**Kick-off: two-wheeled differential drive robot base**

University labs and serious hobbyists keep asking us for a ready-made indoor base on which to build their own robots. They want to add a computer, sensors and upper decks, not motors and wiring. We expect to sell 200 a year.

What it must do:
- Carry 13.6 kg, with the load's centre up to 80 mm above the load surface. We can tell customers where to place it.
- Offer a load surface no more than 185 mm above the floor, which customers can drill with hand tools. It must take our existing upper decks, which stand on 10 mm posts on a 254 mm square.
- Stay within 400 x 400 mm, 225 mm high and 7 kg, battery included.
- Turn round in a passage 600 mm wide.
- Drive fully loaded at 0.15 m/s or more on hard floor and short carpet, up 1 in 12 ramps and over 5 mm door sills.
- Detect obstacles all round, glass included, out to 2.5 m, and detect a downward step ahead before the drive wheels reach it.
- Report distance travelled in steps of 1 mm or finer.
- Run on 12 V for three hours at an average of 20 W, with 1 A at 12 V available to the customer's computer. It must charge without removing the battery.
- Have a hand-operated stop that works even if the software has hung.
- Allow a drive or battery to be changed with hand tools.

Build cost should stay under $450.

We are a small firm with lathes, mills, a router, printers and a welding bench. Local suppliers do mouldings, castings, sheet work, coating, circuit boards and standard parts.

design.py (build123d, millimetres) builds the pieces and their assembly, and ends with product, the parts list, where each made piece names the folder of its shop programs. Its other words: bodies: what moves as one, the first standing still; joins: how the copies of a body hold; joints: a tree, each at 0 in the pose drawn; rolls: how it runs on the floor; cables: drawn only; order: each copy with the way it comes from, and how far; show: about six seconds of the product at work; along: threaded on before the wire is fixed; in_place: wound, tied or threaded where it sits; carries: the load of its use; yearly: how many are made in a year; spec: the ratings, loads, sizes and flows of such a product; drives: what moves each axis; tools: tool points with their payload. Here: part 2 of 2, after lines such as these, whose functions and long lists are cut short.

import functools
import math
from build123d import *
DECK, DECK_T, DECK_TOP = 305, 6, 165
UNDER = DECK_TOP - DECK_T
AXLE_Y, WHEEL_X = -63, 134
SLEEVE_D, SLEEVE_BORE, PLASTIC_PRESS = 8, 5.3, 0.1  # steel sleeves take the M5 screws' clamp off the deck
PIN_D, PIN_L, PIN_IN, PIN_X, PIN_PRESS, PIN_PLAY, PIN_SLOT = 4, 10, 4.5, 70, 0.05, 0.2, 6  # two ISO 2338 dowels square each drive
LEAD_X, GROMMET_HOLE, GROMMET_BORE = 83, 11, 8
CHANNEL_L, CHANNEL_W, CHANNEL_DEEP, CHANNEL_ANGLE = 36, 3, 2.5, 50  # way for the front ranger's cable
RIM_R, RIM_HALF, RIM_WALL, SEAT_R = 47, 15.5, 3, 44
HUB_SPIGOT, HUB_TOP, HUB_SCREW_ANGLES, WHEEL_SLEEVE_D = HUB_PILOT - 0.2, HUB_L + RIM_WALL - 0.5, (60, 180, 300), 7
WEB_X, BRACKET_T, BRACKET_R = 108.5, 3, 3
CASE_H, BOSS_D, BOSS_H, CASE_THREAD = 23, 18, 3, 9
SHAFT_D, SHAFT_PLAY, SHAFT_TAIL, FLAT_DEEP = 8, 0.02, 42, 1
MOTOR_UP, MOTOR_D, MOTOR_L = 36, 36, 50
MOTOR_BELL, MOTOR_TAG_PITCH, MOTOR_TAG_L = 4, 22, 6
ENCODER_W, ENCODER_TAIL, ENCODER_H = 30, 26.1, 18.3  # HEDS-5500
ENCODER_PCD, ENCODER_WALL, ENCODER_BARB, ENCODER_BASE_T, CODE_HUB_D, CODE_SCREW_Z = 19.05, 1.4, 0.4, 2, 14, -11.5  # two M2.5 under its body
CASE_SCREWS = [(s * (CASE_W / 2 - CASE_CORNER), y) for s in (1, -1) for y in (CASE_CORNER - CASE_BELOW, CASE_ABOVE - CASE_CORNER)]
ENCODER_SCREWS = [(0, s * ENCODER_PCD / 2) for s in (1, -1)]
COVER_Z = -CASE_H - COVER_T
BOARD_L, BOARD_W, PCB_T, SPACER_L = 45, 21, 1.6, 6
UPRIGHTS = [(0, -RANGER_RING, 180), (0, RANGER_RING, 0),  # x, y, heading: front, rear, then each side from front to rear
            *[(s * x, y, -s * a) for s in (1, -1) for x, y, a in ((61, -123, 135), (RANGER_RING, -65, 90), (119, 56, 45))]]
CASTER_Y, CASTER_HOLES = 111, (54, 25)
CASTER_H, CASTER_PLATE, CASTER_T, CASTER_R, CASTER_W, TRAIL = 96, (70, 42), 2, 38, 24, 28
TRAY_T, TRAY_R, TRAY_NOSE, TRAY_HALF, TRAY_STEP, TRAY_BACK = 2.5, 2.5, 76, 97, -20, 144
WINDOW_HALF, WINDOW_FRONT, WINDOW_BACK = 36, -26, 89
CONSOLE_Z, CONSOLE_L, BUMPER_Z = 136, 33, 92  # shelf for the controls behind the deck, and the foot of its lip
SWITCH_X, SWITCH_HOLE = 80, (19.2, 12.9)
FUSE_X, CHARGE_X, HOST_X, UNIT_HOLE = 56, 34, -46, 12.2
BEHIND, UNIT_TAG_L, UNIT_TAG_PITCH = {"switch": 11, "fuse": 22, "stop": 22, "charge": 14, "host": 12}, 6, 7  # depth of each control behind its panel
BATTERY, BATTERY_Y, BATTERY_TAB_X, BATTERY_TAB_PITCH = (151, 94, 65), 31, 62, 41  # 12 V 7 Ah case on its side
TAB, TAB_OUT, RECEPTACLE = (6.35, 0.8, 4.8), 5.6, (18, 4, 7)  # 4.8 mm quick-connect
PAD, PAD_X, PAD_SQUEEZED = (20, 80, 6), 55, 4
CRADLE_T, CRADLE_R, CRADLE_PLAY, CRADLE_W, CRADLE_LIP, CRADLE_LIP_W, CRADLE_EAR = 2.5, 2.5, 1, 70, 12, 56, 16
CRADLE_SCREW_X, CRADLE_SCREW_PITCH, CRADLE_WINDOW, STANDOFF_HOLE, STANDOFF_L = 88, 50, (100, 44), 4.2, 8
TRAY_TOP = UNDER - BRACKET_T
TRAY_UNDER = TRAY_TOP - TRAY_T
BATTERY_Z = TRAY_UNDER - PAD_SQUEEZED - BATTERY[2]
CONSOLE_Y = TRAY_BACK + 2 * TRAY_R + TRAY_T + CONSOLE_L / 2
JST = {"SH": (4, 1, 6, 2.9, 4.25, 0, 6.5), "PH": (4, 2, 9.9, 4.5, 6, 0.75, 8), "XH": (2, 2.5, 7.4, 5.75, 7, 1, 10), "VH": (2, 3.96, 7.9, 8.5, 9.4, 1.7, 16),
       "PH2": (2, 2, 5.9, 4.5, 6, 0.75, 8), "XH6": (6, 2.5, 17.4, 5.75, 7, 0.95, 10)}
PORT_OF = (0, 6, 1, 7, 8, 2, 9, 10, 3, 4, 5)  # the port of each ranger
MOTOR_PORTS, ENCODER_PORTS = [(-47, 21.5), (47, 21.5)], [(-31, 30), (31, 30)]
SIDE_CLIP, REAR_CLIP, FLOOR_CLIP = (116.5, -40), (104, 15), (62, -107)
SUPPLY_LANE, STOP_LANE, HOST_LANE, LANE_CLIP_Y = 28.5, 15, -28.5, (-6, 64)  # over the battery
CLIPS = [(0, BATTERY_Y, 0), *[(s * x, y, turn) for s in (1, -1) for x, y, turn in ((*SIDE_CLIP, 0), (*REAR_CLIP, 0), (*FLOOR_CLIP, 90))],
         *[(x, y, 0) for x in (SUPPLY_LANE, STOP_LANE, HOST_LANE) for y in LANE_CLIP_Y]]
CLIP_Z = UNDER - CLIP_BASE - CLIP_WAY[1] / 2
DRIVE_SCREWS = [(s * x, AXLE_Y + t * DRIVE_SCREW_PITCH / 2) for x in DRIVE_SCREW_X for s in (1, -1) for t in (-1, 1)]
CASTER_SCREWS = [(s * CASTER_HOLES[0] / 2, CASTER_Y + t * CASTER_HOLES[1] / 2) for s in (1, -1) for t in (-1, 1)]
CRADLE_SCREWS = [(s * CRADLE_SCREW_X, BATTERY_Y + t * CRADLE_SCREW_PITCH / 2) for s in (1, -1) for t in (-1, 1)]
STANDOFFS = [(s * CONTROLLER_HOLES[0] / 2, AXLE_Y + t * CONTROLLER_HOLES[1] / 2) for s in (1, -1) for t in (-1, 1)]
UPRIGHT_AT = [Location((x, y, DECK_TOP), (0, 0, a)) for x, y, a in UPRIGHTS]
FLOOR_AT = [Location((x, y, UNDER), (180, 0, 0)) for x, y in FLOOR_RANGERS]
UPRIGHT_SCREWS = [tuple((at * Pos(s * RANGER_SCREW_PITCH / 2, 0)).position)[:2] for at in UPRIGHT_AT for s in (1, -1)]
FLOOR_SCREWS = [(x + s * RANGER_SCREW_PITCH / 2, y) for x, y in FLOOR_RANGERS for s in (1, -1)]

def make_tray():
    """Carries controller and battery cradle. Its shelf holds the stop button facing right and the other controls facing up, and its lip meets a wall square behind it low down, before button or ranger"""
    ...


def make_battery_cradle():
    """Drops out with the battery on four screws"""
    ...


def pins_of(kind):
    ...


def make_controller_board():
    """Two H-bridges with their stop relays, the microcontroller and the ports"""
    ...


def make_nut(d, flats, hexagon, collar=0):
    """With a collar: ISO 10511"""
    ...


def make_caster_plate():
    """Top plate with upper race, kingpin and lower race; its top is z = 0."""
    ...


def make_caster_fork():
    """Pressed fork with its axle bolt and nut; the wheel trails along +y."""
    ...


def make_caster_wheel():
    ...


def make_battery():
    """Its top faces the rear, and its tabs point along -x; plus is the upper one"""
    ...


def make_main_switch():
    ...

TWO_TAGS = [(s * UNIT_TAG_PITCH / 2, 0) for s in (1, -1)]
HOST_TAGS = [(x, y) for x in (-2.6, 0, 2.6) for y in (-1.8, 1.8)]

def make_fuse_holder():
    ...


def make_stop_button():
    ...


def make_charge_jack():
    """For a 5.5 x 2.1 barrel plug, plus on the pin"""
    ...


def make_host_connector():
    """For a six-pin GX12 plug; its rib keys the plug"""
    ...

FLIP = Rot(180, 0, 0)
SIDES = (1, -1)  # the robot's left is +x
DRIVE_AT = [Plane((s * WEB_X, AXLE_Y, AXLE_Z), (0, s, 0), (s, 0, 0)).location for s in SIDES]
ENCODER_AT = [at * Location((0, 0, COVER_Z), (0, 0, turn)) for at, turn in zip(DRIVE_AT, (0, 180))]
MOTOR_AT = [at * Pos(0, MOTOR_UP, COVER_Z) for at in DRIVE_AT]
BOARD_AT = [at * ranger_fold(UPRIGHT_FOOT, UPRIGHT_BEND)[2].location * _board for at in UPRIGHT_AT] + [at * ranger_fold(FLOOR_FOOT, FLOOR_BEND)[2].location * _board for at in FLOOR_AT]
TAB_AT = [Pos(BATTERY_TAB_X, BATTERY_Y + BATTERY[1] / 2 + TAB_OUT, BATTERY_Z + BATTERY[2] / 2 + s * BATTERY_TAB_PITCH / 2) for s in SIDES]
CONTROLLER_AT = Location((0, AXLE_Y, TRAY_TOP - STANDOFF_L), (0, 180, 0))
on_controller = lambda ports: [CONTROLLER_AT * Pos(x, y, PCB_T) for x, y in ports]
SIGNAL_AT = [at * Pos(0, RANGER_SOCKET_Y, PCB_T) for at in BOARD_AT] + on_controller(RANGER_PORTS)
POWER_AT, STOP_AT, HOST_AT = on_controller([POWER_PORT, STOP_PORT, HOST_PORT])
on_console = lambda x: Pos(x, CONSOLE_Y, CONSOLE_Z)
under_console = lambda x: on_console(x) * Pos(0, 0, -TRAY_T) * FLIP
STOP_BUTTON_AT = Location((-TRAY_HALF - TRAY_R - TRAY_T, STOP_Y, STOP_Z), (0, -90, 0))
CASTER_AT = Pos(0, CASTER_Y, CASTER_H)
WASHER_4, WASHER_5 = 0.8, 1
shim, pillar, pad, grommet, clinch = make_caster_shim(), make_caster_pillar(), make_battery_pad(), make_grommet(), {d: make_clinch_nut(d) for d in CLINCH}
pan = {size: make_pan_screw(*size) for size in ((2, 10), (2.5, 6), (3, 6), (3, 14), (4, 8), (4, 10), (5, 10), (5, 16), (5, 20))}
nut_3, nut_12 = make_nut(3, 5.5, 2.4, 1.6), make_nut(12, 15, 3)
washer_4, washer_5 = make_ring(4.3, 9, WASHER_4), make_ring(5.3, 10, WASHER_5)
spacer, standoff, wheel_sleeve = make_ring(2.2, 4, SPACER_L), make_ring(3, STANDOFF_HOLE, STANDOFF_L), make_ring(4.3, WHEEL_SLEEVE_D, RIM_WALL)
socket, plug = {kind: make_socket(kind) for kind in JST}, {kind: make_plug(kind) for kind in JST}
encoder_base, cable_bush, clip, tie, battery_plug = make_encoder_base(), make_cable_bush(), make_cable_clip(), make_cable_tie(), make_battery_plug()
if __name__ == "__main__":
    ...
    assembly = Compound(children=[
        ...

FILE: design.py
        *[at * socket["SH"] for at in SIGNAL_AT],  # Ranger socket
        *[at * plug["SH"] for at in SIGNAL_AT],  # Ranger plug
        Pos(0, 0, TRAY_UNDER) * make_tray(),  # Tray-1
        *[Pos(x, y, TRAY_TOP) * clinch[4] for x, y in CRADLE_SCREWS],  # Clinch nut
        *[Pos(x, y, TRAY_TOP) * FLIP * standoff for x, y in STANDOFFS],  # Standoff
        CONTROLLER_AT * make_controller_board(),  # Controller board-1
        *[Pos(x, y, TRAY_TOP - STANDOFF_L - PCB_T) * FLIP * pan[3, 6] for x, y in STANDOFFS],  # Controller screw, nylon patch
        *[at * socket["XH"] for at in on_controller(MOTOR_PORTS)],  # Motor socket
        *[at * plug["XH"] for at in on_controller(MOTOR_PORTS)],  # Motor plug
        *[at * socket["PH"] for at in on_controller(ENCODER_PORTS)],  # Encoder socket
        *[at * plug["PH"] for at in on_controller(ENCODER_PORTS)],  # Encoder plug
        POWER_AT * socket["VH"],  # Power socket-1
        POWER_AT * plug["VH"],  # Power plug-1
        STOP_AT * socket["PH2"],  # Stop socket-1
        STOP_AT * plug["PH2"],  # Stop plug-1
        HOST_AT * socket["XH6"],  # Host socket-1
        HOST_AT * plug["XH6"],  # Host plug-1
        on_console(SWITCH_X) * make_main_switch(),  # Main switch-1
        on_console(FUSE_X) * make_fuse_holder(),  # Fuse holder-1
        on_console(CHARGE_X) * make_charge_jack(),  # Charge jack-1
        on_console(HOST_X) * make_host_connector(),  # Host connector-1
        *[under_console(x) * nut_12 for x in (FUSE_X, CHARGE_X, HOST_X)],  # Panel nut
        STOP_BUTTON_AT * make_stop_button(),  # Stop button-1
        STOP_BUTTON_AT * Pos(0, 0, -TRAY_T) * FLIP * make_nut(16, 19, 3),  # Stop button nut-1
        *[Pos(s * PAD_X, BATTERY_Y, TRAY_UNDER) * pad for s in SIDES],  # Battery pad
        Pos(0, BATTERY_Y, BATTERY_Z) * make_battery(),  # Battery-1
        TAB_AT[0] * battery_plug,  # Battery plug-1
        TAB_AT[1] * battery_plug,  # Battery minus plug-1
        Pos(0, BATTERY_Y, BATTERY_Z - CRADLE_T) * make_battery_cradle(),  # Battery cradle-1
        *[Pos(x, y, TRAY_UNDER - CRADLE_T) * FLIP * washer_4 for x, y in CRADLE_SCREWS],  # Cradle washer
        *[Pos(x, y, TRAY_UNDER - CRADLE_T - WASHER_4) * FLIP * pan[4, 8] for x, y in CRADLE_SCREWS],  # Cradle screw, nylon patch
        *[Pos(s * CASTER_HOLES[0] / 2, CASTER_Y, TRAY_TOP) * shim for s in SIDES],  # Caster shim
        *[Pos(x, y, CASTER_H) * pillar for x, y in CASTER_SCREWS],  # Caster pillar
        CASTER_AT * make_caster_plate(),  # Caster plate-1
        CASTER_AT * make_caster_fork(),  # Caster fork-1
        Location((0, CASTER_Y + TRAIL, CASTER_R), (0, 90, 0)) * make_caster_wheel(),  # Caster wheel-1
        *[Pos(x, y, CASTER_H - CASTER_T) * FLIP * pan[5, 10] for x, y in CASTER_SCREWS],  # Caster screw, thread lock
    ])


# ---------------------------------------------------------------- cables

THIN, FINE, WIRE, THICK = 0.7, 1.4, 1.6, 2  # 30 AWG signal wire; 24 AWG stop wire; 22 AWG motor and host wire, and the encoder cable; 18 AWG supply wire


def lead(d, colour, *corners):
    """A cable along these corners, each rounded to a little over three diameters."""
    points = [Vector(p) for p in corners]
    ways = [(b - a).normalized() for a, b in zip(points, points[1:])]
    through = [(points[0], ways[0])]
    for k in range(1, len(points) - 1):
        room = min((points[k] - points[j]).length * (0.95 if j in (0, len(points) - 1) else 0.49) for j in (k - 1, k + 1))
        cut = min(max(3.3 * d * math.tan(math.radians(ways[k - 1].get_angle(ways[k])) / 2), 3), room)
        through += [(points[k] - ways[k - 1] * cut, ways[k - 1]), (points[k] + ways[k] * cut, ways[k])]
    through.append((points[-1], ways[-1]))
    return {"d": d, "finish": f"{colour} plastic", "through": [["frame", [round(v, 2) for v in p], [round(v, 3) for v in w]] for p, w in through]}


def spot(at, x=0, y=0, z=0):
    return (at * Pos(x, y, z)).position


def into(at, kind, x=0, run=7):
    """The last two corners of a cable, into the plug at this socket."""
    return [spot(at, x, 0, JST[kind][6] + run), spot(at, x, 0, JST[kind][6])]


def ranger_way(k):
    """Corners from a ranger's plug to its port."""
    port, plug_top = SIGNAL_AT[len(BOARD_AT) + PORT_OF[k]], spot(SIGNAL_AT[k], z=JST["SH"][6])
    end = into(port, "SH", run=6)
    x, low = end[0].X, end[0].Z
    front, rear, flat = AXLE_Y - 43, WINDOW_FRONT + 7, UNDER - 1.25
    drop = lambda y, z: [(x, y, z), (x, y, low), *end]
    if k >= len(UPRIGHTS):
        at = FLOOR_AT[k - len(UPRIGHTS)]
        out = [plug_top, spot(SIGNAL_AT[k], z=JST["SH"][6] + 5)]
        if k == len(UPRIGHTS):
            return [*out, spot(at, 0, 8, 9), (x / 2, front, UNDER - 13), (x, front, low), *end]
        s, (cx, cy) = math.copysign(1, spot(at).X), FLOOR_CLIP
        return [*out, spot(at, 0, 8, 9), (s * (cx + 14), cy - 1, UNDER - 10), (s * (cx + 7), cy, CLIP_Z), (s * (cx - 7), cy, CLIP_Z), (s * (cx - 20), cy, UNDER - 10), *drop(cy, UNDER - 10)]
    at, (hx, hy, _) = UPRIGHT_AT[k], UPRIGHTS[k]
    s = math.copysign(1, hx)
    down = [plug_top, spot(at, 0, 0, plug_top.Z - DECK_TOP)]
    under = (down[1].X, down[1].Y, flat)
    if k == 0:
        along = lambda run, z: (hx + run * math.cos(math.radians(CHANNEL_ANGLE)), hy + run * math.sin(math.radians(CHANNEL_ANGLE)), z)
        return [*down, along(0, UNDER + 1.2), along(CHANNEL_L - 4, UNDER + 1.2), along(CHANNEL_L - 4, UNDER - 12), (x, front, low), *end]
    if k == 1:
        return [*down, under, (0, BATTERY_Y + 20, flat), (0, BATTERY_Y + 8, CLIP_Z), *drop(rear - 2, CLIP_Z)]
    if hy < AXLE_Y - 20:
        return [*down, under, (hx - s * 12, hy + 12, flat), (x + s * 12, front + 1.5, UNDER - 4), *drop(front + 1.5, UNDER - 7)]
    if hy < 0:
        cx, cy = SIDE_CLIP
        return [*down, under, (s * cx, hy, flat), (s * cx, cy - 7, CLIP_Z), (s * cx, rear, CLIP_Z), (s * (TRAY_HALF - 4), rear, UNDER - 8), *drop(rear, UNDER - 8)]
    cx, cy = REAR_CLIP
    return [*down, under, (s * cx, hy - 15, CLIP_Z), (s * cx, cy - 7, CLIP_Z), (s * cx, rear, UNDER - 11), *drop(rear, UNDER - 11)]


def ranger_wires(k):
    """Four wires, side by side at each plug and bundled between."""
    way, wires = [Vector(p) for p in ranger_way(k)], []
    for (pin, _), (u, v) in zip(pins_of("SH"), ((1, 1), (1, -1), (-1, 1), (-1, -1))):
        near, far = (spot(at, pin) - spot(at) for at in (SIGNAL_AT[k], SIGNAL_AT[len(BOARD_AT) + PORT_OF[k]]))
        shifts = [near] * 2 + [Vector(u, v, u * v) * THIN / 2] * (len(way) - 4) + [far] * 2
        wires.append(lead(THIN, "black", *[p + shift for p, shift in zip(way, shifts)]))
    return wires


# The spare length of each drive's leads lies in a hank on the deck: corners from the grommet, for the left and the right drive
HANKS = {
    "red": ([(0, 0, 12), (-14, 4, 8), (-28, 12, 13), (-24, 22, 22), (-10, 18, 16), (-4, 6, 16), (-16, 0, 20), (-26, 14, 8), (-34, 29, 21), (-36, 32, 37), (-42, 18, 35), (-32, 12, 18), (-16, 12, 8),
             (-6, 20, 14), (-6, 20, 32), (-18, 12, 30), (-13, 2, 21), (1, 0, 17)],
            [(0, 0, 16), (-6, 8, 28), (8, 18, 31), (20, 16, 22), (12, 4, 22), (6, 14, 33), (-2, 26, 24), (-14, 22, 16), (-14, 10, 26), (-4, 18, 33), (-11, 37, 30), (-26, 42, 31), (-27, 28, 24), (-10, 22, 26),
             (4, 22, 16), (14, 12, 30), (4, 2, 30), (0, 0, 16)]),
    "black": ([(0, 0, 16), (-6, 10, 28), (-18, 16, 22), (-20, 6, 10), (-32, 8, 6), (-30, 22, 10), (-14, 18, 8), (-9, 7, 16), (0, 0, 15)],
              [(0, 0, 15), (-14, 2, 15), (-20, 11, 22), (-8, 17, 24), (4, 22, 33), (14, 14, 28), (8, 4, 22), (0, 0, 15)]),
    "white": ([(0, 0, 14), (-5, 12, 30), (-10, 22, 22), (-20, 14, 12), (-37, 22, 20), (-40, 7, 14), (-20, -2, 10), (-9, 0, 17), (0, 0, 13)],
              [(2, 0, 12), (8, 2, 24), (0, 10, 31), (-9, 22, 31), (-14, 36, 34), (-2, 36, 23), (-2, 20, 22), (-2, 6, 24), (0, 0, 14)]),
}


def drive_lead(side, k, colour, start, end):
    """From the drive up through the grommet, round the hank and down again to the controller."""
    s = SIDES[side]
    hole = lambda turn, z: Vector(s * (LEAD_X + 2.4 * math.cos(math.radians(turn))), AXLE_Y + 2.4 * math.sin(math.radians(turn)), z)
    up, down = 60 * k - 60, 240 - 60 * k
    hank = [Vector(s * LEAD_X + x, AXLE_Y + y, DECK_TOP + z) for x, y, z in HANKS[colour][side]]
    return lead(WIRE, colour, *start, hole(up, UNDER - 21 + 2 * k), hole(up, hank[0].Z), *hank[1:-1], hole(down, hank[-1].Z), hole(down, UNDER - 14 - 2 * k), *end)


def drive_leads(side):
    s, motor_port, encoder_port = SIDES[side], on_controller(MOTOR_PORTS)[side], on_controller(ENCODER_PORTS)[side]
    leads = []
    for k, colour in enumerate(("red", "black")):
        tag = spot(MOTOR_AT[side], 0, (0.5 - k) * MOTOR_TAG_PITCH, 2 - MOTOR_L - MOTOR_TAG_L) + Vector(0, 1.4, 0)
        end = into(motor_port, "XH", s * (k - 0.5) * JST["XH"][1], 6 + 2 * k)
        leads.append(drive_lead(side, k, colour, [tag, (tag.X, AXLE_Y + 25, tag.Z), (s * (68 + 3 * k), AXLE_Y + 25, tag.Z), (s * (68 + 3 * k), AXLE_Y + 22, UNDER - 23 + 2 * k)],
                                [(s * 72, end[0].Y - 4, UNDER - 18 - 3 * k), (s * 60, end[0].Y, end[0].Z), *end]))
    tail, end = spot(ENCODER_AT[side], ENCODER_TAIL, 0, -8), into(encoder_port, "PH")
    return leads + [drive_lead(side, 2, "white", [tail, tail + Vector(0, 7, 0), (tail.X, tail.Y + 7, UNDER - 19)], [(s * 70, end[0].Y, UNDER - 17), (s * 45, end[0].Y, end[0].Z), *end])]


def tag_of(unit, x, at):
    """The first two corners of a wire, down from a tag of a control on the shelf."""
    tip = Vector(x + at[0], CONSOLE_Y + at[1], CONSOLE_Z - BEHIND[unit] - UNIT_TAG_L)
    return [tip, tip - Vector(0, 0, 8)]


def over_battery(x, port, kind, pin, low, lift=0):
    """Up the tray's window, through the clips of a lane, and down to a pin of the controller at the height low."""
    end, drop = into(port, kind, pins_of(kind)[pin][0], spot(port, z=JST[kind][6]).Z - low - lift), WINDOW_FRONT + 4 - lift
    return [(x, WINDOW_BACK - 5, TRAY_UNDER - 3 + lift), (x, WINDOW_BACK - 15, CLIP_Z + lift), (x, drop, CLIP_Z + lift), (x, drop, low + lift), *end]


def supply_leads():
    plus, minus = (spot(at, -RECEPTACLE[0]) for at in TAB_AT)
    (fuse_out, fuse_in), (switch_out, switch_in), (jack_pin, jack_sleeve) = ([tag_of(unit, x, at) for at in TWO_TAGS] for unit, x in (("fuse", FUSE_X), ("switch", SWITCH_X), ("charge", CHARGE_X)))
    inner, outer, turn, rise, low = SUPPLY_LANE - 1.5, SUPPLY_LANE + 1.5, plus.X - 7.5, WINDOW_BACK - 5, 122
    aside = lambda way, y: [p + Vector(0, y, 0) for p in way]
    return [lead(THICK, "red", plus, (turn, plus.Y, plus.Z), (turn + 3, 99, plus.Z), (fuse_in[1].X, TRAY_BACK, fuse_in[1].Z), *fuse_in[::-1]),
            lead(THICK, "red", *aside(fuse_out, -1), aside(fuse_out, -1)[1] + Vector(switch_in[1].X - fuse_out[1].X, 0, 0), aside(switch_in, -1)[0]),
            lead(THICK, "red", *switch_out, (switch_out[1].X, TRAY_BACK, switch_out[1].Z), (outer + 9, rise + 8, TRAY_UNDER - 6), *over_battery(outer, POWER_AT, "VH", 1, low)),
            lead(THICK, "black", minus, (turn, minus.Y, minus.Z), (inner, rise, minus.Z + 12), (inner, rise, CLIP_Z), *over_battery(inner, POWER_AT, "VH", 0, low - 3)[2:]),
            lead(THICK, "red", jack_pin[0], (jack_pin[0].X, CONSOLE_Y + 1, fuse_out[1].Z - 3), aside(fuse_out, 1)[1] - Vector(0, 0, 3), aside(fuse_out, 1)[0]),
            lead(THICK, "black", *jack_sleeve, (jack_sleeve[1].X + 9, TRAY_BACK - 4, jack_sleeve[1].Z), (turn + 3, 99, minus.Z + 2), (turn, minus.Y, minus.Z - 2), minus - Vector(0, 0, 2))]


def console_leads():
    """The stop button's pair passes between the caster's pillars, and the host's six wires outside them."""
    leads, rise = [], WINDOW_BACK - 5
    for pin, at in enumerate(TWO_TAGS[::-1]):
        start = [spot(STOP_BUTTON_AT, at[0], at[1], -BEHIND["stop"] - UNIT_TAG_L - run) for run in (0, 8)]
        x, y = STOP_LANE + (0.5 - pin) * JST["PH2"][1], TRAY_BACK + 4 - 3 * pin
        leads.append(lead(FINE, "yellow", *start, (HOST_X - 12, y, 100), (HOST_X + 10, y, 100),  # below the host's wires
                          (x - 6, CASTER_Y + 22 - 2 * pin, 120), (x, rise + 12, TRAY_UNDER - 8), *over_battery(x, STOP_AT, "PH2", pin, 127)))
    wires = [(WIRE, "red", 1.9, 0), (WIRE, "black", 0.3, 0), *[(THIN, "blue", dx, lift) for dx in (-1, -1.9) for lift in (-0.45, 0.45)]]
    for pin, (at, (d, colour, dx, lift)) in enumerate(zip(HOST_TAGS[::-1], wires)):
        start, x = tag_of("host", HOST_X, at), HOST_LANE + dx
        turn = start[1] - Vector(0, 0, 1.8 + at[1])
        leads.append(lead(d, colour, start[0], turn, (turn.X, TRAY_BACK, turn.Z), (x - 9, rise + 8, TRAY_UNDER - 6 + lift), *over_battery(x, HOST_AT, "XH6", pin, 127, lift)))
    return leads


# ---------------------------------------------------------------- product

UP, DOWN, AHEAD = [0, 0, 1], [0, 0, -1], [0, -1, 0]
HANDS = ("left", "right")
CANS = {"Sender": "ultrasonic transducer 40 kHz, 16 mm, 400ST160", "Receiver": "ultrasonic transducer 40 kHz, 16 mm, 400SR160"}


def copies(name, count, group=0):
    """The names of one group of count copies."""
    return [f"{name}-{group * count + k + 1}" for k in range(count)]


def put(names, way=None, travel=30):
    return {"put": [names] if isinstance(names, str) else names, **({"from": [round(v, 4) for v in way], "travel": travel} if way else {})}


def group(name, *steps):
    return {"group": name, "steps": list(steps)}


def drive_steps(side):
    hand, n, out, inward = HANDS[side], side + 1, [SIDES[side], 0, 0], [-SIDES[side], 0, 0]
    return [
        group(f"{hand} gearmotor", put([f"Gearmotor {part}-{n}" for part in ("case", "can", "shaft")]), put(f"Suppressor-{n}", inward, 10),
              put(f"Encoder base-{n}", inward, 60), put(copies("Encoder screw, nylon patch", 2, side), inward, 60), put([f"Encoder-{n}", f"Code wheel-{n}"], inward, 60),
              put(f"Code wheel screw-{n}", AHEAD, 40)),
        group(f"{hand} drive", put(f"Motor bracket-{n}"), put(copies("Deck nut", 2, 2 + side), DOWN, 10), put(f"@{hand} gearmotor", inward, 90),
              put(copies("Case screw, thread lock", 4, side), out, 15), put(f"Hub-{n}", out), put(f"Clamp screw, thread lock-{n}", UP, 25)),
        group(f"{hand} wheel", put([f"Rim-{n}", f"Tyre-{n}"]), put(copies("Wheel sleeve", 3, side), out, 20)),
    ]


def from_deck(name, washers):
    """The screws that go with these washers, each after its washer."""
    first = washers[0] - len(DRIVE_SCREWS) * (name == "Pillar screw")
    return [put([f"Deck washer-{k}" for k in washers], UP), put([f"{name}, nylon patch-{first + k}" for k in range(len(washers))], UP, 40)]


def ranger_steps(k):
    n, front = k + 1, spot(BOARD_AT[k], z=-1) - spot(BOARD_AT[k])
    holder = f"Upright bracket-{n}" if k < len(UPRIGHTS) else f"Floor bracket-{n - len(UPRIGHTS)}"
    return [group(f"ranger board {n}", put(f"Ranger board-{n}"), put(f"Ranger socket-{n}", -front, 10), put(f"Ranger plug-{n}", -front, 10),
                  *[put([f"{can}-{n}", f"{can} mesh-{n}"], front, 10) for can in CANS]),
            group(f"ranger {n}", put(holder), put(copies("Ranger spacer", 2, k), front, 10), put(f"@ranger board {n}", front, 20), put(copies("Ranger screw, nylon patch", 2, k), front, 25))]


def made(material, finish):
    return {"material": material, "finish": finish}


def tapped(d, pitch, start, end, male=False):
    return {"male": male, "d": d, "pitch": pitch, "from": list(start), "to": list(end)}


MADE = {
    "Deck": made("ABS", "#262626 plastic"),
    "Motor bracket": made("aluminium 5052-H32", "black paint"),
    "Hub": made("aluminium 6061-T6", "aluminium"),
    "Upright bracket": made("aluminium 5052-H32", "#1c1c1e paint"),
    "Floor bracket": made("aluminium 5052-H32", "#1c1c1e paint"),
    "Ranger board": made("FR4", "#2f7a55 plastic"),
    "Tray": made("aluminium 5052-H32", "aluminium"),
    "Battery cradle": made("aluminium 5052-H32", "aluminium"),
    "Controller board": made("FR4", "#2f7a55 plastic"),
    "Caster shim": made("aluminium 5052-H32", "aluminium"),
    "Caster pillar": made("aluminium 6061-T6", "aluminium"),
}
GEARMOTOR = "geared DC motor, flat parallel-shaft type, 12 V, 155:1, 25 rpm at 2.3 N m and 1.2 A, 5.6 N m momentary, 8 mm D shaft with rear stub, 100 N overhung load"
WHEEL = "semi-pneumatic utility wheel 6 in (152 x 35), diamond tread, white plastic rim, 1/2 in bore, 27 kg"
ENCODER = "optical kit encoder, 500 lines, quadrature, 5 V, 8 mm bore (HEDS-5500 class)"
CASTER = "swivel caster, 76 mm rubber wheel, ball race, 55 kg"
CONNECTORS = (("Ranger", "SH", 0.1), ("Motor", "XH", 0.4), ("Encoder", "PH", 0.3), ("Power", "VH", 1), ("Stop", "PH2", 0.2), ("Host", "XH6", 0.9))
BOUGHT = {
    "Grommet": {"bought": "rubber grommet, 11 mm hole, 6 mm panel", "material": "rubber", "finish": "black rubber", "grams": 0.5},
    "Cable bush": {"bought": "nylon snap bush, slit, 6.5 mm hole, 2.5 mm panel", "material": "PA6", "finish": "black plastic", "grams": 0.1},
    "Cable clip": {"bought": "self-adhesive flat cable clip 8 x 8", "material": "PA6", "finish": "black plastic", "grams": 0.2},
    "Cable tie": {"bought": "nylon cable tie 2.5 wide", "material": "PA6", "finish": "black plastic", "grams": 0.1},
    "Deck sleeve": {"bought": f"steel spacer M5, {SLEEVE_D} x {DECK_T}", "material": "steel", "finish": "zinc steel", "grams": 1.3},
    "Caster sleeve": {"bought": f"steel spacer M5, {SLEEVE_D} x {DECK_T + BRACKET_T}", "material": "steel", "finish": "zinc steel", "grams": 2},
    "Wheel sleeve": {"bought": f"steel spacer M4, {WHEEL_SLEEVE_D} x {RIM_WALL}", "material": "steel", "finish": "zinc steel", "grams": 0.6},
    "Dowel": {"bought": f"ISO2338 {PIN_D}x{PIN_L}"},
    "Gearmotor case": {"bought": GEARMOTOR, "material": "zinc", "finish": "zinc steel", "grams": 260,
                       "threads": [*[tapped(3, 0.5, (x, y, 0), (x, y, -CASE_THREAD)) for x, y in CASE_SCREWS], *[tapped(2.5, 0.45, (x, y, COVER_Z), (x, y, -CASE_H)) for x, y in ENCODER_SCREWS]]},
    "Gearmotor can": {"bought": GEARMOTOR, "material": "steel", "finish": "#202020 paint", "grams": 165},
    "Gearmotor shaft": {"bought": GEARMOTOR, "material": "steel", "finish": "steel", "grams": 25},
    "Rim": {"bought": WHEEL, "material": "PP", "finish": "white plastic", "grams": 50},
    "Tyre": {"bought": WHEEL, "material": "rubber", "finish": "black rubber", "grams": 330},
    "Suppressor": {"bought": "ceramic disc suppression capacitor 100 nF 50 V", "material": "ceramic", "finish": "#8a5a2b plastic", "grams": 0.3},
    "Encoder base": {"bought": "base plate of the HEDS-5500 kit", "material": "PC", "finish": "black plastic", "grams": 2},
    "Encoder": {"bought": ENCODER, "material": "PC", "finish": "black plastic", "grams": 14},
    "Code wheel": {"bought": ENCODER, "material": "aluminium", "finish": "aluminium", "grams": 4, "threads": [tapped(3, 0.5, (-SHAFT_D / 2, 0, CODE_SCREW_Z), (-CODE_HUB_D / 2, 0, CODE_SCREW_Z))]},
    **{can: {"bought": sold, "material": "aluminium", "finish": "aluminium", "grams": 2.2} for can, sold in CANS.items()},
    **{f"{can} mesh": {"bought": sold, "material": "aluminium", "finish": "#77727a paint", "grams": 0.1} for can, sold in CANS.items()},
    "Ranger spacer": {"bought": "nylon spacer M2, 4 x 6", "material": "PA6", "finish": "black plastic", "grams": 0.1},
    **{f"{use} {part}": {"bought": f"JST {kind[:2]} {JST[kind][0]}-way keyed {word}", "material": "PA6", "finish": "#e8e4d8 plastic", "grams": grams}
       for use, kind, grams in CONNECTORS for part, word in (("socket", "board socket"), ("plug", "crimp plug"))},
    "Main switch": {"bought": "rocker switch, snap-in, 12 V 10 A", "material": "PA6", "finish": "black plastic", "grams": 4},
    **{name: {"bought": sold, "material": material, "finish": finish, "grams": grams, "threads": [tapped(12, 1, (0, 0, 0), (0, 0, -9), True)]} for name, sold, material, finish, grams in (
        ("Fuse holder", "panel fuse holder with 5 x 20 fuse, 5 A slow", "PA6", "black plastic", 6),
        ("Charge jack", "insulated DC panel jack 5.5 x 2.1, 24 V 5 A", "PA6", "black plastic", 3),
        ("Host connector", "GX12 keyed panel connector, 6 poles, 3 A", "zinc", "chrome", 6))},
    "Panel nut": {"bought": "panel nut M12 x 1", "material": "steel", "finish": "zinc steel", "grams": 2, "threads": [tapped(12, 1, (0, 0, 0), (0, 0, 3))]},
    "Stop button": {"bought": "emergency stop button 16 mm, 29 mm head, latching, normally closed, 24 V 5 A", "material": "PA6", "finish": "red plastic", "grams": 14, "threads": [tapped(16, 1, (0, 0, 0), (0, 0, -9), True)]},
    "Stop button nut": {"bought": "panel nut M16 x 1", "material": "steel", "finish": "zinc steel", "grams": 3, "threads": [tapped(16, 1, (0, 0, 0), (0, 0, 3))]},
    "Battery": {"bought": "sealed lead-acid battery 12 V 7 Ah", "material": "ABS", "finish": "#303030 plastic", "grams": 2200},
    "Battery plug": {"bought": "fully insulated quick-connect receptacle 4.8 x 0.8, red, 22 to 18 AWG", "material": "PA6", "finish": "red plastic", "grams": 1},
    "Battery minus plug": {"bought": "fully insulated quick-connect receptacle 4.8 x 0.8, blue, for two 18 AWG wires", "material": "PA6", "finish": "blue plastic", "grams": 1},
    "Battery pad": {"bought": "self-adhesive foam tape 20 x 6", "material": "foam", "finish": "black rubber", "grams": 0.5},
    "Caster plate": {"bought": CASTER, "material": "steel", "finish": "zinc steel", "grams": 70},
    "Caster fork": {"bought": CASTER, "material": "steel", "finish": "zinc steel", "grams": 85},
    "Caster wheel": {"bought": CASTER, "material": "rubber", "finish": "black rubber", "grams": 95},
    "Upright screw": {"bought": "ISO10642 M3x14", "finish": "zinc steel"},
    "Ranger screw, nylon patch": {"bought": "ISO7045 M2x10", "finish": "blackened steel"},
    **{name: {"bought": size} for name, size in {
        "Case screw, thread lock": "ISO10642 M3x8", "Floor bracket screw": "ISO7045 M3x14", "Encoder screw, nylon patch": "ISO7045 M2.5x6", "Controller screw, nylon patch": "ISO7045 M3x6",
        "Wheel screw, thread lock": "ISO7045 M4x10", "Cradle screw, nylon patch": "ISO7045 M4x8", "Deck screw, nylon patch": "ISO7045 M5x16", "Pillar screw, nylon patch": "ISO7045 M5x20",
        "Caster screw, thread lock": "ISO7045 M5x10", "Clamp screw, thread lock": "ISO4762 M4x12", "Code wheel screw": "ISO4026 M3x3",
        "Wheel washer": "ISO7089 M4", "Cradle washer": "ISO7089 M4", "Deck washer": "ISO7089 M5",
        "Deck nut": "CLINCH M5", "Bracket nut": "ISO10511 M3", "Clinch nut": "CLINCH M4", "Standoff": f"STANDOFF M3x{STANDOFF_L}"}.items()},
}
# Torques, each on top of what its locking nut or patch takes to run down: M5 through steel sleeves 2.5 N m, wheel screws through theirs 1.8 N m,
# the hub's clamp screw 3.5 N m, and the ranger brackets' M3, which press the deck itself, 0.15 N m
RANGERS = len(BOARD_AT)
PORT_SOCKETS = [(f"{use} socket-{n}", f"{use} plug-{n}") for use, numbers in (("Ranger", range(RANGERS + 1, 2 * RANGERS + 1)), ("Motor", (1, 2)), ("Encoder", (1, 2)), ("Power", [1]), ("Stop", [1]), ("Host", [1]))
                for n in numbers]
BATTERY_PLUGS, DECK_INSERTS = ["Battery plug-1", "Battery minus plug-1"], copies("Deck sleeve", 8) + copies("Caster sleeve", 4) + copies("Dowel", 4)
bodies, joints, joins = {"frame": ["Deck-1"]}, [], [[name, "Deck-1", "press"] for name in DECK_INSERTS]
for side, hand in enumerate(HANDS):
    n = side + 1
    bodies[f"{hand} wheel"] = [*[f"{name}-{n}" for name in ("Gearmotor shaft", "Code wheel", "Code wheel screw", "Hub", "Clamp screw, thread lock", "Rim", "Tyre")],
                               *[copy for name in ("Wheel sleeve", "Wheel washer", "Wheel screw, thread lock") for copy in copies(name, 3, side)]]
    joints += [{"name": f"{hand} wheel", "type": "hinge", "on": "frame", "moves": f"{hand} wheel", "at": list(spot(DRIVE_AT[side], z=-CASE_H / 2)), "axis": [1, 0, 0]}]
    joins += [[f"Hub-{n}", f"Gearmotor shaft-{n}", "clamp"], *[[name, f"Rim-{n}", "press"] for name in copies("Wheel sleeve", 3, side)]]
    joins += [[name, f"Motor bracket-{n}", "press"] for name in copies("Deck nut", 2, 2 + side)]
    joins += [[f"Encoder-{n}", f"Encoder base-{n}", "snap"], [f"Suppressor-{n}", f"Gearmotor can-{n}", "solder"], [f"Grommet-{n}", "Deck-1", "snap"], [f"Battery pad-{n}", "Tray-1", "glue"]]
joins += [[name, "Battery-1", "press"] for name in BATTERY_PLUGS]
for k in range(RANGERS):
    joins += [[part, f"Ranger board-{k + 1}", "solder"] for part in (f"Sender-{k + 1}", f"Receiver-{k + 1}", f"Ranger socket-{k + 1}")] + [[f"Ranger plug-{k + 1}", f"Ranger socket-{k + 1}", "press"]]
for socket_name, plug_name in PORT_SOCKETS:
    joins += [[socket_name, "Controller board-1", "solder"], [plug_name, socket_name, "press"]]
joins += [[name, "Tray-1", "press"] for name in copies("Clinch nut", 4) + copies("Deck nut", 4) + copies("Standoff", 4)]  # clinched: the sheet flows into their grooves
joins += [["Main switch-1", "Tray-1", "snap"], *[[name, "Deck-1", "glue"] for name in copies("Cable clip", len(CLIPS))]]  # clips and pads stick by their own adhesive
joins += [[f"Cable bush-{k + 1}", f"Upright bracket-{k + 1}", "snap"] for k in range(len(UPRIGHTS))]
bodies |= {"caster fork": ["Caster fork-1"], "caster wheel": ["Caster wheel-1"]}
joints += [{"name": "caster swivel", "type": "hinge", "on": "frame", "moves": "caster fork", "at": [0, CASTER_Y, CASTER_H - 9], "axis": UP},
           {"name": "caster wheel", "type": "hinge", "on": "caster fork", "moves": "caster wheel", "at": [0, CASTER_Y + TRAIL, CASTER_R], "axis": [1, 0, 0]}]
PAYLOAD_KG, RATED_NM, PEAK_NM, WHEEL_RPM = 13.6, 2.26, 4.5, 25

product = {
    "name": "Two-wheeled differential drive robot base",
    "yearly": 200,
    "pieces": {name: {"folder": name.lower().replace(" ", "_"), **piece} for name, piece in MADE.items()} | BOUGHT,
    "bodies": bodies,
    "joins": joins,
    "joints": joints,
    "drives": [{"joint": f"{hand} wheel", "by": [f"Gearmotor case-{n}", f"Gearmotor shaft-{n}"], "rated": RATED_NM, "peak": PEAK_NM, "speed": 6 * WHEEL_RPM, "brake": False} for n, hand in enumerate(HANDS, 1)],
    "rolls": {"along": AHEAD, "wheels": [*[[f"{hand} wheel", f"Tyre-{n}"] for n, hand in enumerate(HANDS, 1)], ["caster wheel", "Caster wheel-1"]]},
    # It stands on three wheels, so the full load's centre belongs within 30 mm of a point 15 mm ahead of the deck's middle, and 100 mm above the deck at most
    "tools": [{"on": "Deck-1", "at": [0, 0, DECK_TOP], "payload_kg": PAYLOAD_KG}],
    "carries": [{"on": ["Deck-1"], "newtons": round(9.81 * PAYLOAD_KG)}],
    # Rails
    #   12 V, 5 A: battery plus > 5 A slow fuse > main switch > Power socket > reverse-polarity MOSFET > both H-bridges and their 16 V suppressor diode;
    #     battery minus returns through the same plug (18 AWG)
    #   charging, 13.8 V 2 A from a plug-in lead-acid charger, with the main switch on or off: Charge jack > the same fuse > battery (18 AWG)
    #   host outlet, 12 V 1.5 A behind a resettable fuse (holds 2 A, trips by 3.5 A): Host socket > Host connector (22 AWG)
    #   stop loop, 12 V 35 mA behind that fuse: Stop socket > normally closed stop button > the coils of both motor relays (24 AWG)
    #   5 V, 1 A: switching regulator on the controller, for the microcontroller, encoders (0.11 A) and rangers (0.42 A)
    # Loads
    #   each motor: its own DRV8871, limited to 2.7 A, a resettable fuse (holds 1.25 A, trips by 2.5 A) and a relay, by a red and a black 22 AWG lead from its Motor socket.
    #     Stopped or switched off, the relay parts the motor from its bridge and shorts it, so that it brakes; no other brake, no fan
    #   each encoder: two inputs of the microcontroller, by a white four-core cable from its Encoder socket
    #   each ranger: an echo input and a trigger output of its own, so that they fire in turn, by four black wires (5 V, echo, trigger, ground) from its Ranger socket
    #   the computer on the deck: 12 V, ground, SDA, SCL, TXD and RXD (5 V logic) at the Host connector
    "cables": [*drive_leads(0), *drive_leads(1), *supply_leads(), *console_leads(), *[wire for k in range(RANGERS) for wire in ranger_wires(k)]],

    "order": [
        *drive_steps(0), *drive_steps(1), *[step for k in range(RANGERS) for step in ranger_steps(k)],
        group("controller", put("Controller board-1"), put([s for s, _ in PORT_SOCKETS], DOWN, 10)),
        group("tray", put("Tray-1"), put(copies("Clinch nut", 4), UP, 10), put(copies("Deck nut", 4), DOWN, 10), put(copies("Standoff", 4), UP, 15), put(copies("Battery pad", 2), DOWN, 10),
              put(["Main switch-1", "Fuse holder-1", "Charge jack-1", "Host connector-1"], UP, 35), put(copies("Panel nut", 3), DOWN, 50),
              put("Stop button-1", [-1, 0, 0], 35), put("Stop button nut-1", [1, 0, 0], 30),
              put("@controller", DOWN), put(copies("Controller screw, nylon patch", 4), DOWN, 20)),
        group("battery", put("Battery cradle-1"), put("Battery-1", UP, 75)),
        put("Deck-1"), put(DECK_INSERTS, DOWN, 15), put(copies("Grommet", 2), UP, 15),
        put(copies("Upright screw", len(UPRIGHT_SCREWS)), DOWN, 20), *[put(f"@ranger {k + 1}", UP, 40) for k in range(len(UPRIGHTS))], put(copies("Bracket nut", len(UPRIGHT_SCREWS)), UP),
        put(copies("Cable bush", len(UPRIGHTS)), UP),
        *[put(f"@ranger {k + 1}", DOWN, 40) for k in range(len(UPRIGHTS), RANGERS)], put(copies("Floor bracket screw", len(FLOOR_SCREWS)), UP, 40),
        put(copies("Bracket nut", 2 * RANGERS)[len(UPRIGHT_SCREWS):], DOWN, 40),
        # Each drive goes straight onto its dowels and is screwed fast; the tray slides in over the motors from the rear, onto the same dowels
        *[step for side, hand in enumerate(HANDS) for step in (put(f"@{hand} drive", DOWN, 60), *from_deck("Deck screw", (5 + 2 * side, 6 + 2 * side)))],
        put(copies("Caster shim", 2), DOWN), {"put": ["@tray"], "path": [[0, 0, -3.5], [0, 90, 0], [0, 0, -120]]}, *from_deck("Deck screw", range(1, 5)),
        *[step for k in range(4) for step in (put(f"Caster pillar-{k + 1}", DOWN), *from_deck("Pillar screw", [9 + k]))],
        put(["Caster plate-1", "Caster fork-1", "Caster wheel-1"], DOWN), put(copies("Caster screw, thread lock", 4), DOWN, 100),
        put(copies("Cable clip", len(CLIPS)), DOWN, 10), put([p for _, p in PORT_SOCKETS], DOWN, 10), {"put": copies("Cable tie", 2), "in_place": "tied"},
        *[step for side, hand in enumerate(HANDS) for way in [[SIDES[side], 0, 0]]
          for step in (put(f"@{hand} wheel", way, 60), put(copies("Wheel washer", 3, side), way), put(copies("Wheel screw, thread lock", 3, side), way))],
        put("@battery", DOWN, 100), put(copies("Cradle washer", 4), DOWN, 80), put(copies("Cradle screw, nylon patch", 4), DOWN, 80), put(BATTERY_PLUGS, [-1, 0, 0], 10),
    ],
    "show": [{"move": {"roll": 400}, "seconds": 2.2}, {"move": {"roll": 300, "caster swivel": 180}, "seconds": 0.9},
             {"move": {"roll": -100}, "seconds": 2.2}, {"move": {"roll": 0, "caster swivel": 0}, "seconds": 0.9}],
    "spec": {"grams": 5700, "volts": 12, "watts": 20, "run_hours": 3},
}
